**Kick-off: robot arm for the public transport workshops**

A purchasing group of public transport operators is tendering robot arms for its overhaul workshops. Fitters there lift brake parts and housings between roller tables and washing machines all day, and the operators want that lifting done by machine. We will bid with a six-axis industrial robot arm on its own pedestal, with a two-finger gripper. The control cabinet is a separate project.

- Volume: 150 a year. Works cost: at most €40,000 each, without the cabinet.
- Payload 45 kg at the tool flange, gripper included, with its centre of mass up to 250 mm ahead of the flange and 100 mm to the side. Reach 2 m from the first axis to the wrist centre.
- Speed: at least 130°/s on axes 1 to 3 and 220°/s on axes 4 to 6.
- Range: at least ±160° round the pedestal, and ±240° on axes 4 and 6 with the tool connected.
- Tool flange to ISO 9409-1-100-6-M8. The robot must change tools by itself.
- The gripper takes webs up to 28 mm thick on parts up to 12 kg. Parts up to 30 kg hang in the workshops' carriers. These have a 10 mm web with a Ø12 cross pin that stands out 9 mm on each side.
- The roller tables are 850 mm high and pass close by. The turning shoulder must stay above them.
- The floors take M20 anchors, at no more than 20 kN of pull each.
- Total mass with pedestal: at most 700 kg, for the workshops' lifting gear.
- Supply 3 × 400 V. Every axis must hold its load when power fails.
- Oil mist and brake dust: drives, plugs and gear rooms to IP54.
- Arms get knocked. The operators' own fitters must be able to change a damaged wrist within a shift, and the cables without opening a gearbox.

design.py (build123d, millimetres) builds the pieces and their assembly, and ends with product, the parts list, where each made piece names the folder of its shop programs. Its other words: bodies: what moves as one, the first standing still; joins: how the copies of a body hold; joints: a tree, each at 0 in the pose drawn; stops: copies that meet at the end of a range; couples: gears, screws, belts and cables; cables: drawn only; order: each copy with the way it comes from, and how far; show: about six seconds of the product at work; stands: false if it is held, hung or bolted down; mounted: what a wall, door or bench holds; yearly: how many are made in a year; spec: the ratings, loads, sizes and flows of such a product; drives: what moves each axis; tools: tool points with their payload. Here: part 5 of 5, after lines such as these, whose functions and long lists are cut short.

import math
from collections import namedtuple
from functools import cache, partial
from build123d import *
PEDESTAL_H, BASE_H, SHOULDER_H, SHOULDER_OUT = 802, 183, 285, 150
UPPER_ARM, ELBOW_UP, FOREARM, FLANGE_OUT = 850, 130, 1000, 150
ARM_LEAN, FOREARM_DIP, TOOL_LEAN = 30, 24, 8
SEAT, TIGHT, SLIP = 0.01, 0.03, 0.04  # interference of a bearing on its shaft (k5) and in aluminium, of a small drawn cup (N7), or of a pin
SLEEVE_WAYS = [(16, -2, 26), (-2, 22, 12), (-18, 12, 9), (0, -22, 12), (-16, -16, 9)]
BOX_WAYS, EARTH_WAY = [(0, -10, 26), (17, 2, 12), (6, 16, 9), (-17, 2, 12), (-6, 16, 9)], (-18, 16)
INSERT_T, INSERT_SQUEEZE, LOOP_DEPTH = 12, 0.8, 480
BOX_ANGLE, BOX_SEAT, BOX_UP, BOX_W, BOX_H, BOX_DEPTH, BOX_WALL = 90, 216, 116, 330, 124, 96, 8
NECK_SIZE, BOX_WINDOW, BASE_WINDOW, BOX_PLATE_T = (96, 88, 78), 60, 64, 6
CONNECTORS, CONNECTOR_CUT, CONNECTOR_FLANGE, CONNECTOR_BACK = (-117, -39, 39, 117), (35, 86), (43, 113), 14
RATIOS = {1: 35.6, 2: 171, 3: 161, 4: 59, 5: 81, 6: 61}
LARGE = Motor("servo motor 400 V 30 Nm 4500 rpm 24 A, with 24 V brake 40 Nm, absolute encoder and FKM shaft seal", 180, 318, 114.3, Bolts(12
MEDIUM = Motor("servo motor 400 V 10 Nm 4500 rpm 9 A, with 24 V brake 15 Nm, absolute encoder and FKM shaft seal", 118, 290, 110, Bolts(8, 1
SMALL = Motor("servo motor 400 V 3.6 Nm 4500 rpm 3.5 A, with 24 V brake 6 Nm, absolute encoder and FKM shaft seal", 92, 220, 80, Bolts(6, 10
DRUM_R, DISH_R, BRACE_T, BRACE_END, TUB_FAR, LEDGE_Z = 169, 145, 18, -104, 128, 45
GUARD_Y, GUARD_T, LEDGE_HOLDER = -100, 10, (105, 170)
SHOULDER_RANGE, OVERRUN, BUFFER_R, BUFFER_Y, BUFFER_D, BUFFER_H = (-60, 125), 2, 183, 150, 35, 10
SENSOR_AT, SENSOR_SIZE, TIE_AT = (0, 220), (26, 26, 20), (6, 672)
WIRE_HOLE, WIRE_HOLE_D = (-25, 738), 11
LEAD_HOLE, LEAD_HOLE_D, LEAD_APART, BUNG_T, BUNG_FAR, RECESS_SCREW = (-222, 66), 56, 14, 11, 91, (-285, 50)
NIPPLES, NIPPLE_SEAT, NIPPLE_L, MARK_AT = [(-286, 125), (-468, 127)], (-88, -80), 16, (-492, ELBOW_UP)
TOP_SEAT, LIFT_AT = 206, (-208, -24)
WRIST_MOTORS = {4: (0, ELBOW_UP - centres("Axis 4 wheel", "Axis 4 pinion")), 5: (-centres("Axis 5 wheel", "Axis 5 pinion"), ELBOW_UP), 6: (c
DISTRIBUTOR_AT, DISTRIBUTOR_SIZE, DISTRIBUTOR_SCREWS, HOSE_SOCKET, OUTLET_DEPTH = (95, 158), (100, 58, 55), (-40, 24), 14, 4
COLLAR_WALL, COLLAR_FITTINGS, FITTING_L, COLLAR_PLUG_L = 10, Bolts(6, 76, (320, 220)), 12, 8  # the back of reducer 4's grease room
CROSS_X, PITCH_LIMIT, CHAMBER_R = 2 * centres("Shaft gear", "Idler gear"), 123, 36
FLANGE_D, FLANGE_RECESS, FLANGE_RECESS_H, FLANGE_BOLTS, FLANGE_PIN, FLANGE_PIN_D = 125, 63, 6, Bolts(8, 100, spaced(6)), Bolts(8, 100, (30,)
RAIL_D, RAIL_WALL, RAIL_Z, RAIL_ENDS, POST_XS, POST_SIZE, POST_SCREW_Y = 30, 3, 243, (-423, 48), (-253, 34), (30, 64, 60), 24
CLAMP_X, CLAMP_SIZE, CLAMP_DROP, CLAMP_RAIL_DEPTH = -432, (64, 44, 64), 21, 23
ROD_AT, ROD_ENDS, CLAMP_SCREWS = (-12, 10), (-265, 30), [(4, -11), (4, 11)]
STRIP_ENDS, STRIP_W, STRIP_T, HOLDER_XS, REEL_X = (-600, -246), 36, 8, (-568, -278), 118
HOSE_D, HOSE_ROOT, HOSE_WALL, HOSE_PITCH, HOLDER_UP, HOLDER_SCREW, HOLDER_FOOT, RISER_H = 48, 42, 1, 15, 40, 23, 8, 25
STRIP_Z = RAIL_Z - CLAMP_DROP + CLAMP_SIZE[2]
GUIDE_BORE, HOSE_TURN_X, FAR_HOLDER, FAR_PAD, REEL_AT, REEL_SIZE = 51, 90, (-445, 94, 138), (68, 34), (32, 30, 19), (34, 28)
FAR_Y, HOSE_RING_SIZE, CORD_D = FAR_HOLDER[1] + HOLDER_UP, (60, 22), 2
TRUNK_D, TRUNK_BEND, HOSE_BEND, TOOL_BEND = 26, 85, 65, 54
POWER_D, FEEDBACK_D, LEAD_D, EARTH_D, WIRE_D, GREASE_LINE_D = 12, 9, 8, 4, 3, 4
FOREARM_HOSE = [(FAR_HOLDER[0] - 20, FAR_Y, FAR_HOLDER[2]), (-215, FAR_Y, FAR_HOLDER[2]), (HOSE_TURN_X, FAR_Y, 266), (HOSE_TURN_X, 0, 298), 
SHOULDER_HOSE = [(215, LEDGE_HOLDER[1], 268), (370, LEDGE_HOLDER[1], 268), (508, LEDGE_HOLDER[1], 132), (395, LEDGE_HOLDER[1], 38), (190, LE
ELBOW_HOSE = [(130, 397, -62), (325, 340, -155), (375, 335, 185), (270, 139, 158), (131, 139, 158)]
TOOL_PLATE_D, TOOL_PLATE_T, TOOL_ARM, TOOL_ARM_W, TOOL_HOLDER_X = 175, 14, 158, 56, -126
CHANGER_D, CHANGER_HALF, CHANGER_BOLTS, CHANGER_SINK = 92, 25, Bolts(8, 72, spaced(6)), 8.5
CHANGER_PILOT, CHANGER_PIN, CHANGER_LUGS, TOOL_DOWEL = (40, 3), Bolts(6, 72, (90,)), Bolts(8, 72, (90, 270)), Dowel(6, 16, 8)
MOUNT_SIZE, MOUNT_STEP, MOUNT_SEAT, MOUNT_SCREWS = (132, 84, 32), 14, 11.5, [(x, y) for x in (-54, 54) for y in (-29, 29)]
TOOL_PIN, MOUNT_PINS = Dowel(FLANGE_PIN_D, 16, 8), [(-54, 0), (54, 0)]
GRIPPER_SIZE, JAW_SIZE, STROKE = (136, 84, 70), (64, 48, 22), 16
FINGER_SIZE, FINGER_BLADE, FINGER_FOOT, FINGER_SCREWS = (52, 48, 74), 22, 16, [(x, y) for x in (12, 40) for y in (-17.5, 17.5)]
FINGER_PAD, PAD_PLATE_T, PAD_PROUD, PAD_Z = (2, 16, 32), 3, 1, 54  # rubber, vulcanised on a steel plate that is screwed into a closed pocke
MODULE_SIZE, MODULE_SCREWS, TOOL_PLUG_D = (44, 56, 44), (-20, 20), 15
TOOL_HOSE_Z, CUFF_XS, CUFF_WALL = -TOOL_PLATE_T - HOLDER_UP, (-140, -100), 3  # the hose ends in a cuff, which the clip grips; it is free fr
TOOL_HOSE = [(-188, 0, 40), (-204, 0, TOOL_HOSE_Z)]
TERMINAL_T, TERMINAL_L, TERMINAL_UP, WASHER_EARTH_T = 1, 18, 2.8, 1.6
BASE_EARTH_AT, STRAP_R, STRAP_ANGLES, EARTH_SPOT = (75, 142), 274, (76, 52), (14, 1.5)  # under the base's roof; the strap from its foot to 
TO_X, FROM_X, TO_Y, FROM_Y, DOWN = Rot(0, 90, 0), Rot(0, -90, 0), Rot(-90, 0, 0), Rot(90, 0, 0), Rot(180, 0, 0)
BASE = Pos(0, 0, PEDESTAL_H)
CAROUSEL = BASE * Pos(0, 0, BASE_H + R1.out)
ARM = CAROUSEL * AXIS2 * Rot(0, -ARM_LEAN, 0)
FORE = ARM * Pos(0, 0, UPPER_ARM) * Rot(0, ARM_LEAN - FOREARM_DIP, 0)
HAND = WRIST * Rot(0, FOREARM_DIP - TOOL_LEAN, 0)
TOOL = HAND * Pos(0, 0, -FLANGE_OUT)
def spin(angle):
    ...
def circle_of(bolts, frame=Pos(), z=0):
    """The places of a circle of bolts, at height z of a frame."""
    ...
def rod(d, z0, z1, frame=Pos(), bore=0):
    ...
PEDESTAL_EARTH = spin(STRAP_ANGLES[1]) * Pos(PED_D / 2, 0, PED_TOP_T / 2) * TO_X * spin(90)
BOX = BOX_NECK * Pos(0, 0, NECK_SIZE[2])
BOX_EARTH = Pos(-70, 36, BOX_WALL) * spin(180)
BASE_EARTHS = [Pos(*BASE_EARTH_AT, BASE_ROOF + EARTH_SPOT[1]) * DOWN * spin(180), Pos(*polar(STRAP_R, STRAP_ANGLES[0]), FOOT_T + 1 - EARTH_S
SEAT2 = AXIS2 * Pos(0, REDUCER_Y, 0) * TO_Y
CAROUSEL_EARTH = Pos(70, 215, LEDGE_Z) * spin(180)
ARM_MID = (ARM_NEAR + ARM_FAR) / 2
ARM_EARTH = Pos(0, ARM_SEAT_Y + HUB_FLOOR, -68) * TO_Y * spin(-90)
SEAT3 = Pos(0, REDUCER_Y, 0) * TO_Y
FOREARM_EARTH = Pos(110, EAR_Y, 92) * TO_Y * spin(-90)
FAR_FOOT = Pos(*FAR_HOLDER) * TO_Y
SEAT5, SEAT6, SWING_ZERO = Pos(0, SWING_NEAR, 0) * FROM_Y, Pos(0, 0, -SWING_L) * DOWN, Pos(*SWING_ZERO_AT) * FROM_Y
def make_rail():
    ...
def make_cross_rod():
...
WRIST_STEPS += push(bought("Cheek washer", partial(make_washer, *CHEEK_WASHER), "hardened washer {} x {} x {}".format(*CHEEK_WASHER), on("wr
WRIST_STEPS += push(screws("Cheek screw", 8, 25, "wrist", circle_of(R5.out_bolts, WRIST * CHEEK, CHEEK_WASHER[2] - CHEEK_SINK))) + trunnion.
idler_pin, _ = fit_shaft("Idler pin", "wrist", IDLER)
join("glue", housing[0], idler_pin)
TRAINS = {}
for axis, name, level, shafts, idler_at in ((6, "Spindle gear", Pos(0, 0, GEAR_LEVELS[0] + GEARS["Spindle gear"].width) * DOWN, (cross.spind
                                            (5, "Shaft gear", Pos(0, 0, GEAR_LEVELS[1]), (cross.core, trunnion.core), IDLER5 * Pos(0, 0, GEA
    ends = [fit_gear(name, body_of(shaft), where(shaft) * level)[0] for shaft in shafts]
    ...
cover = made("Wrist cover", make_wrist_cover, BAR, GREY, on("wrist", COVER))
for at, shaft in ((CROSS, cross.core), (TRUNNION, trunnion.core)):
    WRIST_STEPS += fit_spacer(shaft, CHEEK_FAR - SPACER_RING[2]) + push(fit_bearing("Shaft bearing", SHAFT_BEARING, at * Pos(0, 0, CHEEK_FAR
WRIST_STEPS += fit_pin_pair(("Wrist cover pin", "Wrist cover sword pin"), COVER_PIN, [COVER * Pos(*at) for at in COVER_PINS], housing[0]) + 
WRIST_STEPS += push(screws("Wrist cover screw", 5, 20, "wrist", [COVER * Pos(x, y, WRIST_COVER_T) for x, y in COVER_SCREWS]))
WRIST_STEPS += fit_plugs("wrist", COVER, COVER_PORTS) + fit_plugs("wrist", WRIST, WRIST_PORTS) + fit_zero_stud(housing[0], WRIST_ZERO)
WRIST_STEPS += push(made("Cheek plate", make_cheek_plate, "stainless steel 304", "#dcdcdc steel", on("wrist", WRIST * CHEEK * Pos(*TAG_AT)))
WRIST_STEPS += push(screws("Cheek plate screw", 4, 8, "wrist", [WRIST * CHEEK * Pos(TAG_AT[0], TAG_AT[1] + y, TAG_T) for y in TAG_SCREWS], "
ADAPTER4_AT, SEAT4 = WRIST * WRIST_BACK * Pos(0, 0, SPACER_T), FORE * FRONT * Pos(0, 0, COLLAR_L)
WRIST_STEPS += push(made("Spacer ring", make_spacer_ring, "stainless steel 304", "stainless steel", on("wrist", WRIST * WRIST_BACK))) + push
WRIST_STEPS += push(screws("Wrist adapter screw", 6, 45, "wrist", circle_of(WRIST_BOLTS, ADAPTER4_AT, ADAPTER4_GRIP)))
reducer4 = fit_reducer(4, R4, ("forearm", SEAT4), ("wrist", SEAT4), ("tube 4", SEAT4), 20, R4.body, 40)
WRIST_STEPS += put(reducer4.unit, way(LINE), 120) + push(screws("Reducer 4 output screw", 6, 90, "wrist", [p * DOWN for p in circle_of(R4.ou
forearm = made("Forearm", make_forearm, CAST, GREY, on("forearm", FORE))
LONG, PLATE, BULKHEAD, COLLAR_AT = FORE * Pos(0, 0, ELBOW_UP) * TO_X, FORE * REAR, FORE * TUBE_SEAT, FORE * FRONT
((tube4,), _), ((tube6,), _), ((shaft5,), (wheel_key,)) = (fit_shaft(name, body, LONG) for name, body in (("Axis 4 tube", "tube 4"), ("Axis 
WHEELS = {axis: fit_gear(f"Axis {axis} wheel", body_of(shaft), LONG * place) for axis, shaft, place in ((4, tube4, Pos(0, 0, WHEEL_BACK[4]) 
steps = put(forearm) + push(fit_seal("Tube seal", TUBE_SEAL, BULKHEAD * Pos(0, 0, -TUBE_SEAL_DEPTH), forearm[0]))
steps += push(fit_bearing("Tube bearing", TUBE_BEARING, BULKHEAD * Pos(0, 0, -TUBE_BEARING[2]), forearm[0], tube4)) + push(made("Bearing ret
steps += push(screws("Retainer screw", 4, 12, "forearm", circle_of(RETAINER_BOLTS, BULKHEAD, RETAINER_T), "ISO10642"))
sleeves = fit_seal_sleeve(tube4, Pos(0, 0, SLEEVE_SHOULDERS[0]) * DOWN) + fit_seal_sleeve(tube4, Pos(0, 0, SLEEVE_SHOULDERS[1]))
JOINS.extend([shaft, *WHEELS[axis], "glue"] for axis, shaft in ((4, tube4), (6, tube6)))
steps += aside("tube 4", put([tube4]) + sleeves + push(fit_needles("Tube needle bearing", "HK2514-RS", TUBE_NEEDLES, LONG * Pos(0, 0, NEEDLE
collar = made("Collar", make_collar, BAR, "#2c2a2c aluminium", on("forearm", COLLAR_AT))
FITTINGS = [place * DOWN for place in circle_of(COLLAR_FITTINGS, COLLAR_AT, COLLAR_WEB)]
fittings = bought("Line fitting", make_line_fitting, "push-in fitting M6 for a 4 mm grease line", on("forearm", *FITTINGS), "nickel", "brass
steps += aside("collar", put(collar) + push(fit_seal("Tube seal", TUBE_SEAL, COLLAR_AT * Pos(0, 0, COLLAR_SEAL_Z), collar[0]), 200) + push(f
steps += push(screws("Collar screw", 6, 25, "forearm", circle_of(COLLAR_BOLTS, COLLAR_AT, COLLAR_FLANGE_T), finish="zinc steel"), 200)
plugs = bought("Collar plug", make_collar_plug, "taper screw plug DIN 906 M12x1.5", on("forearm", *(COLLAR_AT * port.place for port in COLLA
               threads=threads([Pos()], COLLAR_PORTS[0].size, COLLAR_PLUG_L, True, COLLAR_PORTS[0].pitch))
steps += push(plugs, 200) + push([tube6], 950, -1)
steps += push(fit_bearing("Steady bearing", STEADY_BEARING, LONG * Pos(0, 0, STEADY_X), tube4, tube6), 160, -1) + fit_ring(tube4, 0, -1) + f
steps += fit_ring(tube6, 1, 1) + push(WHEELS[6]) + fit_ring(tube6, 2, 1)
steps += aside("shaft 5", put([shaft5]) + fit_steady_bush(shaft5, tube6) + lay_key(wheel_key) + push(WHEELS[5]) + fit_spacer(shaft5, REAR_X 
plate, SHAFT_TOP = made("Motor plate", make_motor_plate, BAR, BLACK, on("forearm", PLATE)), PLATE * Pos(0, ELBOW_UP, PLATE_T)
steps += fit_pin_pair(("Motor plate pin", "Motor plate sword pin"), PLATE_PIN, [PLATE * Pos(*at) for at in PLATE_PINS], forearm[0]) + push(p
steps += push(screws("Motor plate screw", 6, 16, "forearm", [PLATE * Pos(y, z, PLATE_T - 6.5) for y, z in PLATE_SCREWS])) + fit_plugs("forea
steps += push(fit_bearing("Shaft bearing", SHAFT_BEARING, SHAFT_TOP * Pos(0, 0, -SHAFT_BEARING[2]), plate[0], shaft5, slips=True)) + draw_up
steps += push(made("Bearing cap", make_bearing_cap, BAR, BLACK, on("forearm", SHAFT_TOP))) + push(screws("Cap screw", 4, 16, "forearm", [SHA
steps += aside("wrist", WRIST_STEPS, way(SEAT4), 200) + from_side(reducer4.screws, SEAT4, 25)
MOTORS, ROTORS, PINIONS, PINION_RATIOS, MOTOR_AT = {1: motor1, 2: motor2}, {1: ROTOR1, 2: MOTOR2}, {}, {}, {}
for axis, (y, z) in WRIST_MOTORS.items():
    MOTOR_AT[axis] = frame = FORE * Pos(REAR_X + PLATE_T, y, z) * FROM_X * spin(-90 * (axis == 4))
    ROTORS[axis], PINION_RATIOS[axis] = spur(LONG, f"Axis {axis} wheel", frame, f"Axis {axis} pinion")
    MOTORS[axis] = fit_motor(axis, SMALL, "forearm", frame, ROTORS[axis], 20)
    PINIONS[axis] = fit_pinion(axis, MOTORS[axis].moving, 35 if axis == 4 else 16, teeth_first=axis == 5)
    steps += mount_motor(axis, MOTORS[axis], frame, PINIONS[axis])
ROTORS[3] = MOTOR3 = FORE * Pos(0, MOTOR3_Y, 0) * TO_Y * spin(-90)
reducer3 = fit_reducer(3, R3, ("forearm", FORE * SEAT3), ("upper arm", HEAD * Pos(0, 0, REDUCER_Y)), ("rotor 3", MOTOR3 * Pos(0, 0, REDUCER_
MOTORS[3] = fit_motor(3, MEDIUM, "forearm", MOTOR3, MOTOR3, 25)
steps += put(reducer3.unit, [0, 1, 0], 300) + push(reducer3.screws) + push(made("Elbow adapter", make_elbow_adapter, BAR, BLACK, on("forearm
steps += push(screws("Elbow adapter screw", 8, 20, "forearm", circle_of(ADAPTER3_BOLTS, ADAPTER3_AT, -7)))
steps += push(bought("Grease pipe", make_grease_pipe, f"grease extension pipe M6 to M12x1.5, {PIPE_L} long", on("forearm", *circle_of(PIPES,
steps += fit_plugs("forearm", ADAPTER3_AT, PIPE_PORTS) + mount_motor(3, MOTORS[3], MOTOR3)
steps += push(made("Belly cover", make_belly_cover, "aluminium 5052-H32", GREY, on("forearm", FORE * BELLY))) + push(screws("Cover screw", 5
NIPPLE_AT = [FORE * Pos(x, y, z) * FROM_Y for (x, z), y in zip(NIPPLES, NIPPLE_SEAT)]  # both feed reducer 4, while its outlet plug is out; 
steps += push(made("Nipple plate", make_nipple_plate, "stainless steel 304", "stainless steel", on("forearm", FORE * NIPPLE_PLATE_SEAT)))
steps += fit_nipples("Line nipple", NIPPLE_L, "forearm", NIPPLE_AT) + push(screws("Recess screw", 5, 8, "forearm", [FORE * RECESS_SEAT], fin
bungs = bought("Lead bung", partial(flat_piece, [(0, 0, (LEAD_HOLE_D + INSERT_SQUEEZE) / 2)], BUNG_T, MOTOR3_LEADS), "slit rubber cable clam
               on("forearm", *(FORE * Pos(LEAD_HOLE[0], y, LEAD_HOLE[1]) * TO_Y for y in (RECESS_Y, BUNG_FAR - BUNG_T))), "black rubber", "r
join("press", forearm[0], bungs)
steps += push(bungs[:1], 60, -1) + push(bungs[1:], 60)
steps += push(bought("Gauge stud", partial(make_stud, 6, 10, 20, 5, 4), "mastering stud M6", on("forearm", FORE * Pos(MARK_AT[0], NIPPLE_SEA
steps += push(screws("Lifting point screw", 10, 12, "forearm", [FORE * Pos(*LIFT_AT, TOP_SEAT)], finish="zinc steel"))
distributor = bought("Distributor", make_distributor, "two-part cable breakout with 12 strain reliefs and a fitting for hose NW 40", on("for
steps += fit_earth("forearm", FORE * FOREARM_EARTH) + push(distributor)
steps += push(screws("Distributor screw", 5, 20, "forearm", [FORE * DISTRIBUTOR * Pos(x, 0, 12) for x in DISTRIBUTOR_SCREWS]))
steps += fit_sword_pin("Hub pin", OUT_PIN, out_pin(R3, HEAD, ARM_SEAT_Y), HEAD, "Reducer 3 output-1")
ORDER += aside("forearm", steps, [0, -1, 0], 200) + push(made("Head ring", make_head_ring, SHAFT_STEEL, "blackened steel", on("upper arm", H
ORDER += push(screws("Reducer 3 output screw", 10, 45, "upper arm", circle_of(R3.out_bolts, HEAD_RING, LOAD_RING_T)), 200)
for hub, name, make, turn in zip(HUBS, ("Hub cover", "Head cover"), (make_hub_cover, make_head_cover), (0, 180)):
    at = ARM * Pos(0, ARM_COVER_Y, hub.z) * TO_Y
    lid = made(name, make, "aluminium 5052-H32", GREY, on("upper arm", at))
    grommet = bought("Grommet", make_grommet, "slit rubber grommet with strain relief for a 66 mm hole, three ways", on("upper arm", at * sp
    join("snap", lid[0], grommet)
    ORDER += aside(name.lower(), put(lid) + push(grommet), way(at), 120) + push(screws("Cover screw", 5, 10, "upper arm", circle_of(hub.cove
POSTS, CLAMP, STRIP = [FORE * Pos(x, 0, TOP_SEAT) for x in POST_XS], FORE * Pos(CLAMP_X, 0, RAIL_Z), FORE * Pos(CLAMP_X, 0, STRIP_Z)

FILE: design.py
FEET, RISER, LEDGE_FOOT = [FORE * Pos(x, 0, STRIP_Z + STRIP_T) for x in HOLDER_XS], FORE * Pos(REEL_X, 0, TOP_SEAT), CAROUSEL * Pos(*LEDGE_HOLDER, LEDGE_Z)


def foot_screws(name, length, body, feet):
    return push(screws(name, 6, length, body, [foot * Pos(side * HOLDER_SCREW, 0, HOLDER_FOOT) for foot in feet for side in (-1, 1)], finish="zinc steel"))


def fit_holders(body, feet, slides=False):
    name, bore, what = ("Hose guide", GUIDE_BORE, "sliding guide") if slides else ("Hose holder", HOSE_D, "clip")
    holders = bought(name, partial(make_hose_holder, bore), f"hinged {what} with foot, for corrugated hose NW 40", on(body, *feet), "black plastic", "PA6", grams=70)
    return holders, push(holders, 60) + foot_screws("Holder screw", 16, body, feet)


def fit_hose(name, corners, bend, body, frame, holders, how="clamp"):
    hose = bought(name, partial(make_hose, corners, bend), "divisible corrugated polyamide hose NW 40, cut to length", on(body, frame), "black plastic", "PA6", flexible=True)
    join(how, hose[0], holders)
    return [{"put": hose, "in_place": "threaded"}]


ORDER += push(made("Rail post", make_rail_post, BAR, BLACK, on("forearm", *POSTS))) + push(screws("Post screw", 6, 30, "forearm", [post * Pos(0, side * POST_SCREW_Y, 21) for post in POSTS for side in (-1, 1)]))
rail = made("Rail", make_rail, "stainless steel 304", "#b9a98c steel", on("forearm", FORE * Pos(RAIL_ENDS[0], 0, RAIL_Z) * TO_X))
rail_cap = bought("Rail cap", partial(make_stud, RAIL_D - 2 * RAIL_WALL + SLIP, 10, RAIL_D - 1, 2), "ribbed end plug for tube 30 x 3", on("forearm", FORE * Pos(RAIL_ENDS[1], 0, RAIL_Z) * TO_X), "black plastic", "LDPE")
join("press", rail[0], rail_cap)
ORDER += push(rail, 520, -1) + push(rail_cap, 30)
ORDER += push(screws("Post set screw", 8, 8, "forearm", [post * Pos(0, 0, RAIL_Z - TOP_SEAT + RAIL_D / 2 + 8) for post in POSTS], "ISO4026"))
ORDER += put(made("Cross clamp", make_cross_clamp, BAR, BLACK, on("forearm", CLAMP)), way(FORE, -1, 0, 0), 60)
ORDER += push(made("Cross rod", make_cross_rod, BAR, "#9b9b9b aluminium", on("forearm", CLAMP * Pos(ROD_AT[0], ROD_ENDS[0], ROD_AT[1]) * TO_Y)), side=-1)
ORDER += push(screws("Clamp set screw", 8, 16, "forearm", [CLAMP * Pos(x, 0, z + RAIL_D / 2 + 16) for x, z in ((CLAMP_SIZE[0] / 2 - CLAMP_RAIL_DEPTH / 2, 0), ROD_AT)], "ISO4026"))
ORDER += push(made("Hose strip", make_hose_strip, "stainless steel 304", "#17171a paint", on("forearm", STRIP))) + push(screws("Strip screw", 5, 16, "forearm", [STRIP * Pos(x, y, STRIP_T) for x, y in CLAMP_SCREWS]))
ORDER += push(made("Holder riser", make_holder_riser, BAR, BLACK, on("forearm", RISER)))
REEL_NAME = "spring reel 40 N, with 400 mm of cord and a sliding ring for corrugated hose NW 40"
reel = bought("Spring reel", make_spring_reel, REEL_NAME, on("forearm", FORE * REEL_FOOT), "#c9c5bd steel", grams=180)
reel += bought("Hose ring", make_hose_ring, REEL_NAME, on("forearm", FORE * HOSE_RING), "black plastic", "PA6", grams=20)
ORDER += put(reel, way(FORE), 60) + foot_screws("Riser screw", 40, "forearm", [FORE * REEL_FOOT])
holders, steps = fit_holders("forearm", [FORE * FAR_FOOT])
ORDER += steps + fit_holders("forearm", FEET, slides=True)[1] + fit_hose("Forearm hose", FOREARM_HOSE, HOSE_BEND, "forearm", FORE, holders)
holders, steps = fit_holders("carousel", [LEDGE_FOOT])
ORDER += steps + fit_hose("Shoulder hose", SHOULDER_HOSE, TRUNK_BEND, "carousel", CAROUSEL, holders) + fit_hose("Elbow hose", ELBOW_HOSE, TRUNK_BEND, "forearm", FORE, distributor, "press")  # the fitting's claws catch in a groove

# ---- Tool
UNDER_PLATE = TOOL * Pos(0, 0, -TOOL_PLATE_T)
COUPLING = UNDER_PLATE * Pos(0, 0, -CHANGER_HALF)
MOUNT = COUPLING * Pos(0, 0, -CHANGER_HALF - MOUNT_SIZE[2])
GRIPPER, TOOL_FOOT, MODULE = MOUNT * Pos(0, 0, -GRIPPER_SIZE[2]), UNDER_PLATE * Pos(TOOL_HOLDER_X, 0, 0) * DOWN, TOOL * Pos(TOOL_HOLDER_X, 0, 0)
GRIPPER_NAME = "parallel servo gripper with rack drive and brake, 24 V 2 A, 16 mm a jaw, 600 N"
PAD_NAME = "gripper pad {} x {} x {}, NBR vulcanised on a {} mm steel plate".format(*FINGER_PAD, PAD_PLATE_T)
tool_plate = made("Tool plate", make_tool_plate, BAR, "#8a8782 aluminium", on("flange", TOOL))
steps = put(tool_plate) + fit_sword_pin("Tool pin", TOOL_PIN, TOOL * TOOL_PIN_SEAT, TOOL, tool_plate[0])
steps += push(bought("Tool module", make_tool_module, "fieldbus I/O module 24 V 4 A", on("flange", MODULE), "#c9ad92 plastic", "PA6", grams=160, threads=socket_thread(MODULE_SOCKET, TOOL_PLUG_D)))
steps += fit_dowels("Tool dowel", TOOL_DOWEL, [TOOL * PLATE_DOWEL], tool_plate[0]) + push(screws("Rim screw", 5, 8, "flange", [TOOL * place for place in RIM_SCREWS], finish="zinc steel"))
holders, holder_steps = fit_holders("flange", [TOOL_FOOT])
steps += push(screws("Module screw", 5, 25, "flange", [MODULE * Pos(0, y, 14) for y in MODULE_SCREWS])) + holder_steps + push(fit_plug("flange", MODULE * MODULE_SOCKET, TOOL_PLUG_D), 30)
ORDER += aside("tool plate", steps, way(ROLL), 120) + push(screws("Tool plate screw", 8, 20, "flange", circle_of(FLANGE_BOLTS, UNDER_PLATE * DOWN, -8.5)))


def fit_changer(name, master, frame):
    half = bought(name, partial(make_changer_half, master), "tool changer, size 90, ball lock, with signal modules", on("flange", frame), "#d6c3a5 paint", "aluminium", grams=480)
    return push(half, side=-1) + push(screws("Changer screw", CHANGER_BOLTS.size, 30, "flange", circle_of(CHANGER_BOLTS, frame * DOWN, -CHANGER_SINK)))


cuff = bought("Tool hose", partial(rod, HOSE_D, *CUFF_XS, bore=HOSE_D - 2 * CUFF_WALL), "divisible end cuff for corrugated hose NW 40", on("flange", TOOL * Pos(0, 0, TOOL_HOSE_Z) * TO_X), "black rubber", "TPU")
join("clamp", cuff[0], holders)
ORDER += fit_changer("Changer master", True, COUPLING) + push(cuff, 60, -1)
gripper_threads = threads([Pos(x, y, GRIPPER_SIZE[2]) for x, y in MOUNT_SCREWS], 6, 16) + socket_thread(GRIPPER_SOCKET, TOOL_PLUG_D)
gripper = bought("Gripper body", make_gripper_body, GRIPPER_NAME, on("flange", GRIPPER), "#d9cfc6 paint", "aluminium", grams=2100, threads=gripper_threads)
JAWS = [GRIPPER, GRIPPER * spin(180)]
jaws = bought("Gripper jaw", make_jaw, GRIPPER_NAME, [(f"jaw {k + 1}", at) for k, at in enumerate(JAWS)], grams=450, threads=threads([Pos(x + 0.5, y, -JAW_SIZE[2]) * DOWN for x, y in FINGER_SCREWS], 6, 13))
mount = made("Gripper mount", make_gripper_mount, BAR, "#4b4247 aluminium", on("flange", MOUNT))
steps = put(mount) + fit_dowels("Tool dowel", TOOL_DOWEL, [MOUNT * MOUNT_DOWELS[0]], mount[0])
steps += fit_pin_pair(("Tool dowel", "Gripper sword pin"), TOOL_DOWEL, [MOUNT * place for place in MOUNT_DOWELS[1:]], mount[0]) + put(gripper + jaws, way(ROLL), 120)
steps += push(screws("Mount screw", 6, 25, "flange", [MOUNT * Pos(x, y, MOUNT_SEAT) for x, y in MOUNT_SCREWS])) + push(fit_plug("flange", GRIPPER * GRIPPER_SOCKET, TOOL_PLUG_D), 30)
steps += fit_changer("Changer tool half", False, COUPLING * DOWN)
join("snap", "Changer master-1", ["Changer tool half-1"])  # a ball lock, which the master's own drive closes and opens
for k, at in enumerate(JAWS):
    foot = at * Pos(0.5, 0, -JAW_SIZE[2]) * DOWN
    finger = made("Finger", make_finger, BAR, "#c9b08e aluminium", on(f"jaw {k + 1}", foot))
    on_plate = foot * PAD_SEAT * Pos(0, 0, PAD_PLATE_T)
    pad = bought("Pad plate", make_pad_plate, PAD_NAME, on(f"jaw {k + 1}", foot * PAD_SEAT)) + bought("Finger pad", make_finger_pad, PAD_NAME, on(f"jaw {k + 1}", on_plate), "black rubber", "rubber NBR")
    steps += aside(f"finger {k + 1}", put(finger) + push(pad, 20) + push(screws("Finger pad screw", 4, 10, f"jaw {k + 1}", [on_plate], "ISO10642")), way(foot), 120)
    steps += push(screws("Finger screw", 6, 25, f"jaw {k + 1}", [foot * Pos(x, y, FINGER_FOOT) for x, y in FINGER_SCREWS], finish="zinc steel"))
ORDER += aside("tool", steps, way(ROLL), 120)

# The leads of motor 3 leave the forearm side by side, and are tied together
LEAD_OUT, LEAD_TURN = Vector(LEAD_HOLE[0], -105, LEAD_HOLE[1]), Vector(-95, -145, 79)
LEAD_TIES = [LEAD_OUT + (LEAD_TURN - LEAD_OUT) * share for share in (0.4, 0.75)]
ties = on("forearm", *(FORE * Plane(at, (LEAD_TURN - LEAD_OUT).cross(Vector(0, 0, 1)), LEAD_TURN - LEAD_OUT).location for at in LEAD_TIES))
ORDER += [{"put": bought("Cable tie", make_cable_tie, "cable tie 4 x 100", ties, "black plastic", "PA6", flexible=True), "in_place": "tied"}]


# ======== Motion


def hinge(name, parent, body, frame, limits=None):
    return {"name": name, "type": "hinge", "on": parent, "moves": body, "at": point(frame), "axis": way(frame), **({"range": limits} if limits else {})}


def couple(follows, drive, ratio, between, **more):
    return {"follows": follows, "drive": drive, "ratio": ratio, "between": between, **more}


ELBOW_BEND, WRIST_BEND = 90 - ARM_LEAN + FOREARM_DIP, 90 - FOREARM_DIP + TOOL_LEAN

JOINTS = [
    hinge("axis 1", "ground", "carousel", CAROUSEL, [-180, 180]),
    hinge("axis 2", "carousel", "upper arm", CAROUSEL * SEAT2, [ARM_LEAN - lean for lean in reversed(SHOULDER_RANGE)]),
    hinge("axis 3", "upper arm", "forearm", FORE * SEAT3, [ELBOW_BEND - 165, ELBOW_BEND]),
    # Axes 4 and 6 turn without end; their ranges are what the reserve in the tool's hose allows. To keep it slack, the controller holds their sum within 480 degrees.
    # Past 100 degrees of axis 5, the controller keeps the tool plate's arm turned away from the wrist, which its module would meet at 102.
    hinge("axis 4", "forearm", "wrist", SEAT4 * DOWN, [-270, 270]),
    hinge("axis 5", "wrist", "swing", TRUNNION, [WRIST_BEND - PITCH_LIMIT, WRIST_BEND + PITCH_LIMIT]),
    hinge("axis 6", "swing", "flange", HAND * SEAT6, [-270, 270]),
    *(hinge(f"rotor {axis}", "carousel" if axis < 3 else "forearm", f"rotor {axis}", frame) for axis, frame in sorted(ROTORS.items())),
    *(hinge(body, parent, body, frame) for body, parent, frame in (
        ("wheel 1", "carousel", CAROUSEL), ("tube 4", "forearm", LONG), ("shaft 5", "wrist", LINE), ("tube 6", "wrist", LINE), ("cross shaft", "wrist", CROSS), ("cross spindle", "wrist", CROSS),
        ("idler 5", "wrist", IDLER), ("idler 6", "wrist", IDLER), ("pitch shaft", "wrist", TRUNNION), ("pitch spindle", "wrist", TRUNNION), ("roll spindle", "swing", ROLL))),
    *({"name": name, "type": "slide", "on": "flange", "moves": f"jaw {k + 1}", "at": point(JAWS[k]), "axis": way(JAWS[k], 1, 0, 0), "range": [0, STROKE]} for k, name in enumerate(("grip", "second jaw")))]
REDUCERS = {1: reducer1, 2: reducer2, 3: reducer3, 4: reducer4, 5: reducer5, 6: reducer6}
# The wrist is a differential: axis 4 carries the wheels of 5 and 6 round with it, and axis 5 the mitre gear of 6.
# The controller adds these turns to motors 5 and 6; each couple has one driver, and its ratio with the other axes at rest
COUPLES = [
    *(couple(body_of(REDUCERS[axis].moving), f"axis {axis}", RATIOS[axis], [REDUCERS[axis].moving, REDUCERS[axis].fixed if axis == 5 else f"Reducer {axis} output-1"], unit=True) for axis in REDUCERS),
    couple("rotor 1", "wheel 1", RATIO1, [pinion1[0], *wheel1]),
    *(couple(f"rotor {axis}", body_of(WHEELS[axis][0]), PINION_RATIOS[axis], [PINIONS[axis][0], *WHEELS[axis]]) for axis in WRIST_MOTORS),
    couple("idler 5", "pitch shaft", 1 / RATIO_PITCH, [TRAINS[5][1], TRAINS[5][2]]),
    couple("cross shaft", "idler 5", 1 / RATIO_IDLER, [TRAINS[5][0], TRAINS[5][1]]),
    couple("shaft 5", "cross shaft", RATIO_CROSS5, [line.small, cross.small]),
    couple("pitch spindle", "roll spindle", RATIO_ROLL6, [trunnion.mitre, roll.mitre]),
    couple("idler 6", "pitch spindle", 1 / RATIO_PITCH, [TRAINS[6][1], TRAINS[6][2]]),
    couple("cross spindle", "idler 6", 1 / RATIO_IDLER, [TRAINS[6][0], TRAINS[6][1]]),
    couple("tube 6", "cross spindle", RATIO_CROSS6, [line.mitre, cross.mitre]),
    couple("second jaw", "grip", 1, [jaws[1], jaws[0]], unit=True)]
# Rated and peak torque in N m, and degrees a second: within both the reducer's rating and motor torque x ratio x 0.8.
RATINGS = {1: (2550, 7000, 170), 2: (3100, 7800, 150), 3: (1200, 3000, 165), 4: (260, 600, 265), 5: (225, 560, 250), 6: (150, 380, 340)}
DRIVES = [{"joint": f"axis {axis}", "by": [MOTORS[axis].fixed, MOTORS[axis].moving], "rated": rated, "peak": peak, "speed": speed, "brake": True, **({"with": f"axis {axis - 1}"} if axis > 4 else {})} for axis, (rated, peak, speed) in RATINGS.items()]
DRIVES.append({"joint": "grip", "by": [gripper[0], jaws[0]], "rated": 600, "peak": 900, "speed": 60, "brake": True})


# ======== Electrics
# The controller stands in a cabinet of its own, and plugs into four base connectors: motor 1 and motor 2 (80 A each, with the brake pair),
#   the trunk (40 A for motor 3, 16 A for motors 4 to 6, their brakes and the tool's supply), and signals (48 feedback contacts, bus and sensor).
# Supply rails, all from the cabinet:
#   560 V DC link from 3 x 400 V, behind a main switch and a 32 A breaker; six inverters: axes 1 and 2 24 A (72 A for 1 s), axis 3 9 A (27 A), axes 4 to 6 3.5 A (10.5 A)
#   24 V 10 A for the brakes: one fused, switched output each, 1.5 A on axes 1 and 2, 0.9 A on axis 3, 0.6 A on axes 4 to 6
#   12 V 1.5 A for the six encoders and the windings' temperature sensors, from the inverters' feedback ports
#   24 V, fused at the 4 A of its module and M12 plugs, for the tool: gripper 2 A, I/O module 0.2 A, changer's lock and sensors 1 A, vibration sensor 0.05 A
# Leads:
#   motors 1 and 2: power 4 x 4 mm2 with a brake pair, and feedback 4 pairs, each from the base connectors up the cable sleeve
#   trunk: 4 x 2.5 mm2 for motor 3, 12 x 0.75 mm2 for motors 4 to 6, brake, feedback and tool pairs, and earth; it twists on the
#     axes of 1, 2 and 3, runs inside the upper arm, and is gripped on both sides of each; its jacket ends in the distributor
#   from the distributor, unbroken: power with brake pair, and feedback, to motors 3 to 6; the sensor's wire; the tool's cable, in the hose
#   The harness is made on the bench with crimped contacts, and is drawn in from the forearm; its contacts then click into the base connectors.
#     Clamps, grommets, hoses and distributor are split, and close round it.
# Each inverter limits its motor's current, and trips on the winding's temperature sensor.
# Earth: each motor by the earth core of its power lead; connector box, base, carousel, upper arm and forearm by a lead of 4 mm2 and a screw
#   of their own; the welded pedestal by a strap from the base. The wrist and the tool carry 24 V only.
# Stop circuit: the two-channel stop buttons and guard switches at the cabinet ramp the drives down, drop the brake outputs and
#   then take the torque off (STO). Every brake is spring-applied, and closes when its 24 V is lost.
#   Safe position and speed limits on axes 1 to 3 trip the same circuit, early enough to stop within the range.

BEND = 3.2  # radius in cable diameters


def via(body, frame, *corners):
    return [(body, (frame * Pos(*corner)).position) for corner in corners]


def cable(d, corners, finish="black rubber", radius=0, last=0):
    """Runs from corner to corner, with a bend at each; last: the radius of the last one, if it differs."""
    ways = [(b - a).normalized() for (_, a), (_, b) in zip(corners, corners[1:])]
    through = [(*corners[0], ways[0])]
    radii = [radius or BEND * d] * (len(corners) - 3) + [last or radius or BEND * d]
    for (body, at), a, b, r in zip(corners[1:], ways, ways[1:], radii):
        reach = r * math.tan(math.radians(a.get_angle(b)) / 2)
        through += [(body, at - a * reach, a), (body, at + b * reach, b)] if reach > 1 else [(body, at, a)]
    through.append((*corners[-1], ways[-1]))
    return {"d": d, "finish": finish, "through": [[body, [round(v, 2) for v in at], [round(v, 4) for v in along]] for body, at, along in through]}


def to_plug(body, frame, motor, k, run):
    """The last corner of a lead, and its end in the motor's power (0) or feedback (1) plug."""
    end = plug_length(motor.plugs[k])
    return via(body, frame * sockets(motor)[k], (0, 0, end + run), (0, 0, end))


def from_outlet(lead, run):
    """A lead's start in the distributor, and its first corner."""
    return via("forearm", FORE * OUTLETS[lead][0], (0, 0, -OUTLET_DEPTH), (0, 0, run))


def from_base(k, top, *start):
    """From its start in the box through the window, down a loop in the pedestal, and up the sleeve to a corner on the carousel."""
    (x, y, _), (across, up, _), low = SLEEVE_WAYS[k], BOX_WAYS[k], -LOOP_DEPTH + (70 + 15 * k) * (k > 0)
    return [*in_box(*start, (across, up, -215 - up)), *via("ground", BASE * spin(BOX_ANGLE), (185 - 2 * up, across, low)), *via("ground", BASE, (x, y, low)), *on_carousel((x, y, top))]


def from_connector(k, x, leaves, arrives):
    """From the back of a base connector across to a way in the box's window, between two heights over its floor."""
    across, up, _ = BOX_WAYS[k]
    return (x, up, CONTACTS_Z), (x, up, leaves), (across, up, arrives)


def to_terminal(body, at, run):
    """The last corner of an earth lead, and its end in the terminal."""
    return via(body, at, *((x, 0, WASHER_EARTH_T + TERMINAL_UP) for x in (TERMINAL_L + run, TERMINAL_L)))


def earth_lead(body, at, run, *corners):
    return cable(EARTH_D, [*to_terminal(body, at, run)[::-1], *corners], "#8fb81f plastic")


def tool_lead(start, corners, frame, run):
    end = plug_length(TOOL_PLUG_D)
    return cable(6, [*on_tool(start, *corners), *via("flange", frame, (0, 0, end + run), (0, 0, end))])


in_box, on_carousel, on_arm, on_forearm, on_tool = partial(via, "ground", BASE * BOX), partial(via, "carousel", CAROUSEL), partial(via, "upper arm", ARM), partial(via, "forearm", FORE), partial(via, "flange", TOOL)
CONTACTS_Z, TRUNK_END, ARM_WIRES_Y = BOX_DEPTH + BOX_PLATE_T - CONNECTOR_BACK, 20, 222
TRUNK = [*from_base(0, 122, (*BOX_WAYS[0][:2], TRUNK_END)), *on_carousel((39, -8, 264), (39, LEDGE_HOLDER[1], 268), *SHOULDER_HOSE[1:-1], (30, *SHOULDER_HOSE[-1][1:]), (-30, 400, 110), (-SHOULDER_OUT, 440, SHOULDER_H)),
         *on_arm((0, ARM_MID, 0), (0, ARM_MID, UPPER_ARM)), *on_forearm((0, 435, 0), *ELBOW_HOSE[1:])]
HOSE_WAY = [*on_forearm(FOREARM_HOSE[-1], (-985, 0, 293), (-1185, 0, 120)), *on_tool(*TOOL_HOSE, (CUFF_XS[0], 0, TOOL_HOSE_Z))]
CONDUIT = [(300, 110, 56), (405, 110, 66), (468, 110, 140), (385, 110, 222), (303, 110, 228), (255, 110, 231)]  # the service loop in the feedback lead of motor 1
CABLES = [
    cable(TRUNK_D, TRUNK, radius=TRUNK_BEND),
    *(cable(10, in_box((6 * side, -14, TRUNK_END), (6 * side, -14, 53), (x, -14, 53), (x, -14, CONTACTS_Z))) for side, x in ((-1, CONNECTORS[0]), (1, CONNECTORS[3]))),
    cable(POWER_D, [*from_base(1, 168, *from_connector(1, CONNECTORS[2], 70, 30)), *on_carousel((35, 125, 145)), *to_plug("carousel", MOTOR1, LARGE, 0, 68)]),
    cable(FEEDBACK_D, [*from_base(2, 154, *from_connector(2, CONNECTORS[3] + 6, 44, 44)), *on_carousel((12, 110, 126), (232, 110, 126), (262, 110, 52), *CONDUIT[1:4]), *to_plug("carousel", MOTOR1, LARGE, 1, 70)]),
    cable(20, on_carousel(*CONDUIT[:5]), "#9a9da2 plastic"),
    cable(32, on_carousel(*CONDUIT[4:]), "#b9bcc0 plastic"),
    cable(POWER_D, [*from_base(3, 135, *from_connector(3, CONNECTORS[1], 70, 30)), *on_carousel((30, -66, 190), (-48, -66, 203), (-110, -68, 166), (-205, -72, 162)), *to_plug("carousel", MOTOR2, LARGE, 0, 52)]),
    cable(FEEDBACK_D, [*from_base(4, 131, *from_connector(4, CONNECTORS[3] - 6, 56, 56)), *on_carousel((24, -84, 186), (-48, -82, 203), (-110, -84, 166), (-205, -86, 162), (-254, -92, 222)), *to_plug("carousel", MOTOR2, LARGE, 1, 110)]),
    # Motor 3: forward along the far side, and through the forearm
    *(cable(d, [*from_outlet((3, k), 95), *on_forearm(*(corner - Vector(0, 0, down) for corner in (Vector(LEAD_HOLE[0], 132, LEAD_HOLE[1]), LEAD_OUT, *LEAD_TIES, LEAD_TURN))), *to_plug("forearm", MOTOR3, MEDIUM, k, 65 + 20 * k)])
      for k, (_, down, d) in enumerate(MOTOR3_LEADS)),
    # Motor 4 from below, motors 5 and 6 from above
    *(cable(LEAD_D, [*from_outlet((4, k), 37), *on_forearm((200 + 20 * k, 110, -36), (200 + 20 * k, -80 + 12 * k, -48)), *to_plug("forearm", MOTOR_AT[4], SMALL, k, 72 - 20 * k)]) for k in (0, 1)),
    *(cable(LEAD_D, [*from_outlet((axis, k), 45), *on_forearm((185, 115, 230), (185, WRIST_MOTORS[axis][0] + 30, 228))[axis == 6:], *to_plug("forearm", MOTOR_AT[axis], SMALL, k, 50)]) for axis in (5, 6) for k in (0, 1)),
    cable(POWER_D, [*from_outlet("tool", 110), *on_forearm((-200, 180, 150), (-380, 165, 224), (-510, FAR_Y, 224), (-510, *FOREARM_HOSE[0][1:]), *FOREARM_HOSE[1:-1]),
                    *HOSE_WAY[1:-1], *on_tool((CUFF_XS[1], 0, TOOL_HOSE_Z), (-CHANGER_D / 2 - 14, 0, -30))]),
    cable(HOSE_D - 2, HOSE_WAY, "black plastic", last=TOOL_BEND),
    tool_lead((-50, 18, -28), [(-50, 105, -28)], MODULE * MODULE_SOCKET, 25),
    tool_lead((-50, 18, -50), [(-50, 119, -50)], GRIPPER * GRIPPER_SOCKET, 25),
    # Earth: from the connectors to their box and to the base, from the base to the pedestal, from a branch of the trunk to the carousel, and from the distributor to upper arm and forearm
    earth_lead("ground", BASE * BOX * BOX_EARTH, BOX_EARTH.position.X - TERMINAL_L - CONNECTORS[0], *in_box((CONNECTORS[0], BOX_EARTH.position.Y, CONTACTS_Z))),
    earth_lead("ground", BASE * BASE_EARTHS[0], 14, *in_box((*EARTH_WAY, BASE_EARTH_AT[1] - BOX.position.Y), (*EARTH_WAY, 62), (CONNECTORS[0], EARTH_WAY[1], 62), (CONNECTORS[0], EARTH_WAY[1], CONTACTS_Z))),
    earth_lead("ground", BASE * BASE_EARTHS[1], 34, *to_terminal("ground", where(top[0]) * PEDESTAL_EARTH, 14)),
    earth_lead("carousel", CAROUSEL * CAROUSEL_EARTH, 30, *on_carousel((8, 254, 94))),
    earth_lead("upper arm", ARM * ARM_EARTH, 70, *on_arm((20, ARM_WIRES_Y, 70), (20, ARM_WIRES_Y, UPPER_ARM), (20, 305, UPPER_ARM)), *on_forearm((28, 325, 22), (45, 310, 146)), *from_outlet("arm earth", 64)[::-1]),
    earth_lead("forearm", FORE * FOREARM_EARTH, OUTLET_UNDER + OUTLET_DEPTH - FOREARM_EARTH.position.Z - TERMINAL_L),
    # The vibration sensor's wire
    cable(WIRE_D, [*on_arm((0, 165, SENSOR_AT[1] + SENSOR_SIZE[1] / 2), (0, 165, 244), (28, 166, 266), (28, 168, 310), (8, 168, 382), (-23, 168, 450), (-27, 168, 532), (-25, 163, 700), (WIRE_HOLE[0], 162, WIRE_HOLE[1]),
                           (WIRE_HOLE[0], ARM_WIRES_Y, WIRE_HOLE[1]), (-20, ARM_WIRES_Y, UPPER_ARM), (-20, 305, UPPER_ARM)), *on_forearm((-10, 325, 20), (20, 310, 165)), *from_outlet("sensor", 64)[::-1]], "white plastic"),
    # The grease lines of reducer 4, inside the forearm
    *(cable(GREASE_LINE_D, [*via("forearm", nipple, (0, 0, -NIPPLE_L), (0, 0, -NIPPLE_L - 18)), *via("forearm", fitting, (0, 0, FITTING_L + 40), (0, 0, 2))], "white plastic") for nipple, fitting in zip(NIPPLE_AT, FITTINGS))]

def copies(name):
    shape = PIECES[name].make()
    return [place * shape for _, place in PIECES[name].copies]


if __name__ == "__main__":
    assembly = Compound(children=[
        *copies("Floor ring"),  # Floor ring
        *copies("Pedestal shell"),  # Pedestal shell
        *copies("Pedestal top"),  # Pedestal top
        *copies("Hatch"),  # Hatch
        *copies("Foot pin"),  # Foot pin
        *copies("Sword pin"),  # Sword pin
        *copies("Hatch screw"),  # Hatch screw
        *copies("Cable tongue"),  # Cable tongue
        *copies("Tongue bush"),  # Tongue bush
        *copies("Tongue washer"),  # Tongue washer
        *copies("Tongue screw"),  # Tongue screw
        *copies("Base"),  # Base
        *copies("Cable sleeve"),  # Cable sleeve
        *copies("Carousel"),  # Carousel
        *copies("Reducer 1 case"),  # Reducer 1 case
        *copies("Reducer 1 output"),  # Reducer 1 output
        *copies("Reducer 1 input"),  # Reducer 1 input
        *copies("Reducer 1 disc"),  # Reducer 1 disc
        *copies("Reducer 1 main bearing"),  # Reducer 1 main bearing
        *copies("Reducer 1 seal"),  # Reducer 1 seal
        *copies("Reducer 1 case screw"),  # Reducer 1 case screw
        *copies("Axis 1 wheel"),  # Axis 1 wheel
        *copies("Large motor housing"),  # Large motor housing
        *copies("Large motor stator"),  # Large motor stator
        *copies("Large motor rotor"),  # Large motor rotor
        *copies("Large motor bearing"),  # Large motor bearing
        *copies("Large motor seal"),  # Large motor seal
        *copies("Large motor brake"),  # Large motor brake
        *copies("Large motor encoder"),  # Large motor encoder
        *copies("Large motor encoder board"),  # Large motor encoder board
        *copies("Large motor screw"),  # Large motor screw
        *copies("Plug M40"),  # Plug M40
        *copies("Plug M23"),  # Plug M23
        *copies("Axis 1 pinion"),  # Axis 1 pinion
        *copies("End washer M12"),  # End washer M12
        *copies("Draw bolt M12x35"),  # Draw bolt M12x35
        *copies("Sleeve seal"),  # Sleeve seal
        *copies("Grease nipple"),  # Grease nipple
        *copies("Wheel screw"),  # Wheel screw
        *copies("Stop dog"),  # Stop dog
        *copies("Dog screw"),  # Dog screw
        *copies("Hub pin"),  # Hub pin
        *copies("Base ring"),  # Base ring
        *copies("Reducer 1 output screw"),  # Reducer 1 output screw
        *copies("Earth washer"),  # Earth washer
        *copies("Earth terminal"),  # Earth terminal
        *copies("Earth screw"),  # Earth screw
        *copies("Pocket screw"),  # Pocket screw
        *copies("Cable clamp"),  # Cable clamp
        *copies("Deck screw"),  # Deck screw
        *copies("Box neck"),  # Box neck
        *copies("Connector box"),  # Connector box
        *copies("Cable insert"),  # Cable insert
        *copies("Box screw"),  # Box screw
        *copies("Connector plate"),  # Connector plate
        *copies("Box plate screw"),  # Box plate screw
        *copies("Trunk connector"),  # Trunk connector
        *copies("Motor connector"),  # Motor connector
        *copies("Signal connector"),  # Signal connector
        *copies("Connector screw"),  # Connector screw
        *copies("Foot washer"),  # Foot washer
        *copies("Foot bolt"),  # Foot bolt
        *copies("Reducer 2 case"),  # Reducer 2 case
        *copies("Reducer 2 output"),  # Reducer 2 output
        *copies("Reducer 2 input"),  # Reducer 2 input
        *copies("Reducer 2 disc"),  # Reducer 2 disc
        *copies("Reducer 2 main bearing"),  # Reducer 2 main bearing
        *copies("Reducer 2 seal"),  # Reducer 2 seal
        *copies("Reducer 2 outlet plug"),  # Reducer 2 outlet plug
        *copies("Reducer 2 case screw"),  # Reducer 2 case screw
        *copies("Shoulder adapter"),  # Shoulder adapter
        *copies("Shoulder adapter screw"),  # Shoulder adapter screw
        *copies("Pad screw"),  # Pad screw
        *copies("Breather"),  # Breather
        *copies("Screw plug"),  # Screw plug
        *copies("Zero stud"),  # Zero stud
        *copies("Crush sleeve"),  # Crush sleeve
        *copies("Buffer"),  # Buffer
        *copies("Crush sleeve screw"),  # Crush sleeve screw
        *copies("Upper arm"),  # Upper arm
        *copies("Stop block"),  # Stop block
        *copies("Stop screw"),  # Stop screw
        *copies("Vibration sensor"),  # Vibration sensor
        *copies("Tie mount"),  # Tie mount
        *copies("Sensor screw"),  # Sensor screw
        *copies("Hub ring"),  # Hub ring
        *copies("Reducer 2 output screw"),  # Reducer 2 output screw
        *copies("Wrist housing"),  # Wrist housing
        *copies("Swing body"),  # Swing body
        *copies("Cartridge"),  # Cartridge
        *copies("Spindle"),  # Spindle
        *copies("Spindle bearing outer ring"),  # Spindle bearing outer ring
        *copies("Spindle bearing inner ring"),  # Spindle bearing inner ring
        *copies("Nose bearing outer ring"),  # Nose bearing outer ring
        *copies("Nose bearing inner ring"),  # Nose bearing inner ring
        *copies("Large mitre gear"),  # Large mitre gear
        *copies("Snap ring SW 25"),  # Snap ring SW 25
        *copies("Input shaft"),  # Input shaft
        *copies("Mitre key"),  # Mitre key
        *copies("Shaft needle bearing"),  # Shaft needle bearing
        *copies("Inner bearing outer ring"),  # Inner bearing outer ring
        *copies("Inner bearing inner ring"),  # Inner bearing inner ring
        *copies("Spline sleeve 12"),  # Spline sleeve 12
        *copies("Spline sleeve 25"),  # Spline sleeve 25
        *copies("Mitre shim"),  # Mitre shim
        *copies("Small mitre gear"),  # Small mitre gear
        *copies("Cartridge shim"),  # Cartridge shim
        *copies("Cartridge screw"),  # Cartridge screw
        *copies("Cross shaft"),  # Cross shaft
        *copies("Shaft key"),  # Shaft key
        *copies("Pitch shaft"),  # Pitch shaft
        *copies("Reducer 5 case"),  # Reducer 5 case
        *copies("Reducer 5 output"),  # Reducer 5 output
        *copies("Reducer 5 input"),  # Reducer 5 input
        *copies("Reducer 5 disc"),  # Reducer 5 disc
        *copies("Reducer 5 main bearing"),  # Reducer 5 main bearing
        *copies("Reducer 5 seal"),  # Reducer 5 seal
        *copies("Reducer 5 case screw"),  # Reducer 5 case screw
        *copies("Reducer 6 case"),  # Reducer 6 case
        *copies("Reducer 6 output"),  # Reducer 6 output
        *copies("Reducer 6 input"),  # Reducer 6 input
        *copies("Reducer 6 disc"),  # Reducer 6 disc
        *copies("Reducer 6 main bearing"),  # Reducer 6 main bearing
        *copies("Reducer 6 seal"),  # Reducer 6 seal
        *copies("Reducer 6 case screw"),  # Reducer 6 case screw
        *copies("Swing bearing outer ring"),  # Swing bearing outer ring
        *copies("Swing bearing inner ring"),  # Swing bearing inner ring
        *copies("Swing seal"),  # Swing seal
        *copies("Tool flange"),  # Tool flange
        *copies("Flange screw"),  # Flange screw
        *copies("Friction shim"),  # Friction shim
        *copies("Pilot cap"),  # Pilot cap
        *copies("Cheek washer"),  # Cheek washer
        *copies("Cheek screw"),  # Cheek screw
        *copies("Idler pin"),  # Idler pin
        *copies("Spindle gear"),  # Spindle gear
        *copies("Idler gear"),  # Idler gear
        *copies("Shaft bearing outer ring"),  # Shaft bearing outer ring
        *copies("Shaft bearing inner ring"),  # Shaft bearing inner ring
        *copies("Thrust washer"),  # Thrust washer
        *copies("Idler shim"),  # Idler shim
        *copies("Shaft gear"),  # Shaft gear
        *copies("Wrist cover"),  # Wrist cover
        *copies("Bearing spacer"),  # Bearing spacer
        *copies("Wrist cover pin"),  # Wrist cover pin
        *copies("Wrist cover sword pin"),  # Wrist cover sword pin
        *copies("Wrist cover screw"),  # Wrist cover screw
        *copies("Cheek plate"),  # Cheek plate
        *copies("Cheek plate screw"),  # Cheek plate screw
        *copies("Spacer ring"),  # Spacer ring
        *copies("Wrist adapter"),  # Wrist adapter
        *copies("Wrist adapter screw"),  # Wrist adapter screw
        *copies("Reducer 4 case"),  # Reducer 4 case
        *copies("Reducer 4 output"),  # Reducer 4 output
        *copies("Reducer 4 input"),  # Reducer 4 input
        *copies("Reducer 4 disc"),  # Reducer 4 disc
        *copies("Reducer 4 main bearing"),  # Reducer 4 main bearing
        *copies("Reducer 4 seal"),  # Reducer 4 seal
        *copies("Reducer 4 outlet plug"),  # Reducer 4 outlet plug
        *copies("Reducer 4 case screw"),  # Reducer 4 case screw
        *copies("Reducer 4 output screw"),  # Reducer 4 output screw
        *copies("Forearm"),  # Forearm
        *copies("Axis 4 tube"),  # Axis 4 tube
        *copies("Axis 6 tube"),  # Axis 6 tube
        *copies("Axis 5 shaft"),  # Axis 5 shaft
        *copies("Wheel key"),  # Wheel key
        *copies("Axis 4 wheel"),  # Axis 4 wheel
        *copies("Axis 6 wheel"),  # Axis 6 wheel
        *copies("Axis 5 wheel"),  # Axis 5 wheel
        *copies("Tube seal"),  # Tube seal
        *copies("Tube bearing outer ring"),  # Tube bearing outer ring
        *copies("Tube bearing inner ring"),  # Tube bearing inner ring
        *copies("Bearing retainer"),  # Bearing retainer
        *copies("Retainer screw"),  # Retainer screw
        *copies("Seal sleeve"),  # Seal sleeve
        *copies("Tube needle bearing"),  # Tube needle bearing
        *copies("Snap ring SW 40"),  # Snap ring SW 40
        *copies("Collar"),  # Collar
        *copies("Line fitting"),  # Line fitting
        *copies("Collar screw"),  # Collar screw
        *copies("Collar plug"),  # Collar plug
        *copies("Steady bearing outer ring"),  # Steady bearing outer ring
        *copies("Steady bearing inner ring"),  # Steady bearing inner ring
        *copies("Snap ring SB 32"),  # Snap ring SB 32
        *copies("Bush collar"),  # Bush collar
        *copies("Steady bush"),  # Steady bush
        *copies("Bush O-ring"),  # Bush O-ring
        *copies("Motor plate"),  # Motor plate
        *copies("Motor plate pin"),  # Motor plate pin
        *copies("Motor plate sword pin"),  # Motor plate sword pin
        *copies("Motor plate screw"),  # Motor plate screw
        *copies("End washer M5"),  # End washer M5
        *copies("Draw bolt M5x16"),  # Draw bolt M5x16
        *copies("Bearing cap"),  # Bearing cap
        *copies("Cap screw"),  # Cap screw
        *copies("Wrist motor housing"),  # Wrist motor housing
        *copies("Wrist motor stator"),  # Wrist motor stator
        *copies("Wrist motor rotor"),  # Wrist motor rotor
        *copies("Wrist motor bearing"),  # Wrist motor bearing
        *copies("Wrist motor seal"),  # Wrist motor seal
        *copies("Wrist motor brake"),  # Wrist motor brake
        *copies("Wrist motor encoder"),  # Wrist motor encoder
        *copies("Wrist motor encoder board"),  # Wrist motor encoder board
        *copies("Wrist motor screw"),  # Wrist motor screw
        *copies("Axis 4 pinion"),  # Axis 4 pinion
        *copies("Draw bolt M5x35"),  # Draw bolt M5x35
        *copies("Axis 5 pinion"),  # Axis 5 pinion
        *copies("Axis 6 pinion"),  # Axis 6 pinion
        *copies("Reducer 3 case"),  # Reducer 3 case
        *copies("Reducer 3 output"),  # Reducer 3 output
        *copies("Reducer 3 input"),  # Reducer 3 input
        *copies("Reducer 3 disc"),  # Reducer 3 disc
        *copies("Reducer 3 main bearing"),  # Reducer 3 main bearing
        *copies("Reducer 3 seal"),  # Reducer 3 seal
        *copies("Reducer 3 input seal"),  # Reducer 3 input seal
        *copies("Reducer 3 case screw"),  # Reducer 3 case screw
        *copies("Elbow motor housing"),  # Elbow motor housing
        *copies("Elbow motor stator"),  # Elbow motor stator
        *copies("Elbow motor rotor"),  # Elbow motor rotor
        *copies("Elbow motor bearing"),  # Elbow motor bearing
        *copies("Elbow motor seal"),  # Elbow motor seal
        *copies("Elbow motor brake"),  # Elbow motor brake
        *copies("Elbow motor encoder"),  # Elbow motor encoder
        *copies("Elbow motor encoder board"),  # Elbow motor encoder board
        *copies("Elbow motor screw"),  # Elbow motor screw
        *copies("Elbow adapter"),  # Elbow adapter
        *copies("Elbow adapter screw"),  # Elbow adapter screw
        *copies("Grease pipe"),  # Grease pipe
        *copies("Belly cover"),  # Belly cover
        *copies("Cover screw"),  # Cover screw
        *copies("Nipple plate"),  # Nipple plate
        *copies("Line nipple"),  # Line nipple
        *copies("Recess screw"),  # Recess screw
        *copies("Lead bung"),  # Lead bung
        *copies("Gauge stud"),  # Gauge stud
        *copies("Lifting point screw"),  # Lifting point screw
        *copies("Distributor"),  # Distributor
        *copies("Distributor screw"),  # Distributor screw
        *copies("Head ring"),  # Head ring
        *copies("Reducer 3 output screw"),  # Reducer 3 output screw
        *copies("Hub cover"),  # Hub cover
        *copies("Grommet"),  # Grommet
        *copies("Head cover"),  # Head cover
        *copies("Rail post"),  # Rail post
        *copies("Post screw"),  # Post screw
        *copies("Rail"),  # Rail
        *copies("Rail cap"),  # Rail cap
        *copies("Post set screw"),  # Post set screw
        *copies("Cross clamp"),  # Cross clamp
        *copies("Cross rod"),  # Cross rod
        *copies("Clamp set screw"),  # Clamp set screw
        *copies("Hose strip"),  # Hose strip
        *copies("Strip screw"),  # Strip screw
        *copies("Holder riser"),  # Holder riser
        *copies("Spring reel"),  # Spring reel
        *copies("Hose ring"),  # Hose ring
        *copies("Riser screw"),  # Riser screw
        *copies("Hose holder"),  # Hose holder
        *copies("Holder screw"),  # Holder screw
        *copies("Hose guide"),  # Hose guide
        *copies("Forearm hose"),  # Forearm hose
        *copies("Shoulder hose"),  # Shoulder hose
        *copies("Elbow hose"),  # Elbow hose
        *copies("Tool plate"),  # Tool plate
        *copies("Tool pin"),  # Tool pin
        *copies("Tool module"),  # Tool module
        *copies("Tool dowel"),  # Tool dowel
        *copies("Gripper sword pin"),  # Gripper sword pin
        *copies("Rim screw"),  # Rim screw
        *copies("Module screw"),  # Module screw
        *copies("Plug M12"),  # Plug M12
        *copies("Tool plate screw"),  # Tool plate screw
        *copies("Tool hose"),  # Tool hose
        *copies("Changer master"),  # Changer master
        *copies("Changer screw"),  # Changer screw
        *copies("Gripper body"),  # Gripper body
        *copies("Gripper jaw"),  # Gripper jaw
        *copies("Gripper mount"),  # Gripper mount
        *copies("Mount screw"),  # Mount screw
        *copies("Changer tool half"),  # Changer tool half
        *copies("Finger"),  # Finger
        *copies("Pad plate"),  # Pad plate
        *copies("Finger pad"),  # Finger pad
        *copies("Finger pad screw"),  # Finger pad screw
        *copies("Finger screw"),  # Finger screw
        *copies("Cable tie"),  # Cable tie
    ])

BODIES = {"ground": []}
for name, piece in PIECES.items():
    for number, (body, _) in enumerate(piece.copies, 1):
        BODIES.setdefault(body, []).append(f"{name}-{number}")

product = {
    "name": "Six-axis industrial robot arm, 45 kg, 2 m reach, on a pedestal",
    "yearly": 150,
    "pieces": {name: piece.entry for name, piece in PIECES.items()},
    "bodies": BODIES,
    "joins": JOINS,
    "joints": JOINTS,
    "couples": COUPLES,
    "stops": [{"joint": joint, "at": at, "between": [jaw, gripper[0]]} for joint, jaw in zip(("grip", "second jaw"), jaws) for at in (0, STROKE)],
    "drives": DRIVES,
    "tools": [{"on": "Tool flange-1", "at": point(TOOL), "payload_kg": 45}],
    "cables": CABLES,
    "order": ORDER,  # the harness, which it doesn't list, is drawn in before its clamps, plugs and covers go on
    "show": [
        {"move": {"axis 2": -22, "axis 3": 4, "axis 5": 26, "grip": STROKE}, "seconds": 1.2},
        {"move": {"grip": 4}, "seconds": 0.4},
        {"move": {"axis 1": 50, "axis 2": 25, "axis 3": 5, "axis 4": 45, "axis 5": 10, "axis 6": 60}, "seconds": 1.3},
        {"move": {"axis 1": 120, "axis 2": -15, "axis 3": -12, "axis 4": 0, "axis 5": 35, "axis 6": -45}, "seconds": 1.3},
        {"move": {"grip": STROKE}, "seconds": 0.4},
        {"move": {"axis 1": 0, "axis 2": 0, "axis 3": 0, "axis 5": 0, "axis 6": 0, "grip": 0}, "seconds": 1.6}],
    "stands": False,
    "mounted": ["Floor ring-1"],
    # IP 54 is that of motors, plugs and gear rooms; the base is open to the pedestal below it.
    "spec": {"grams": 600000, "volts": 400, "ip": 54, "mates": [["Tool flange-1", "PCD 100"]]},
}
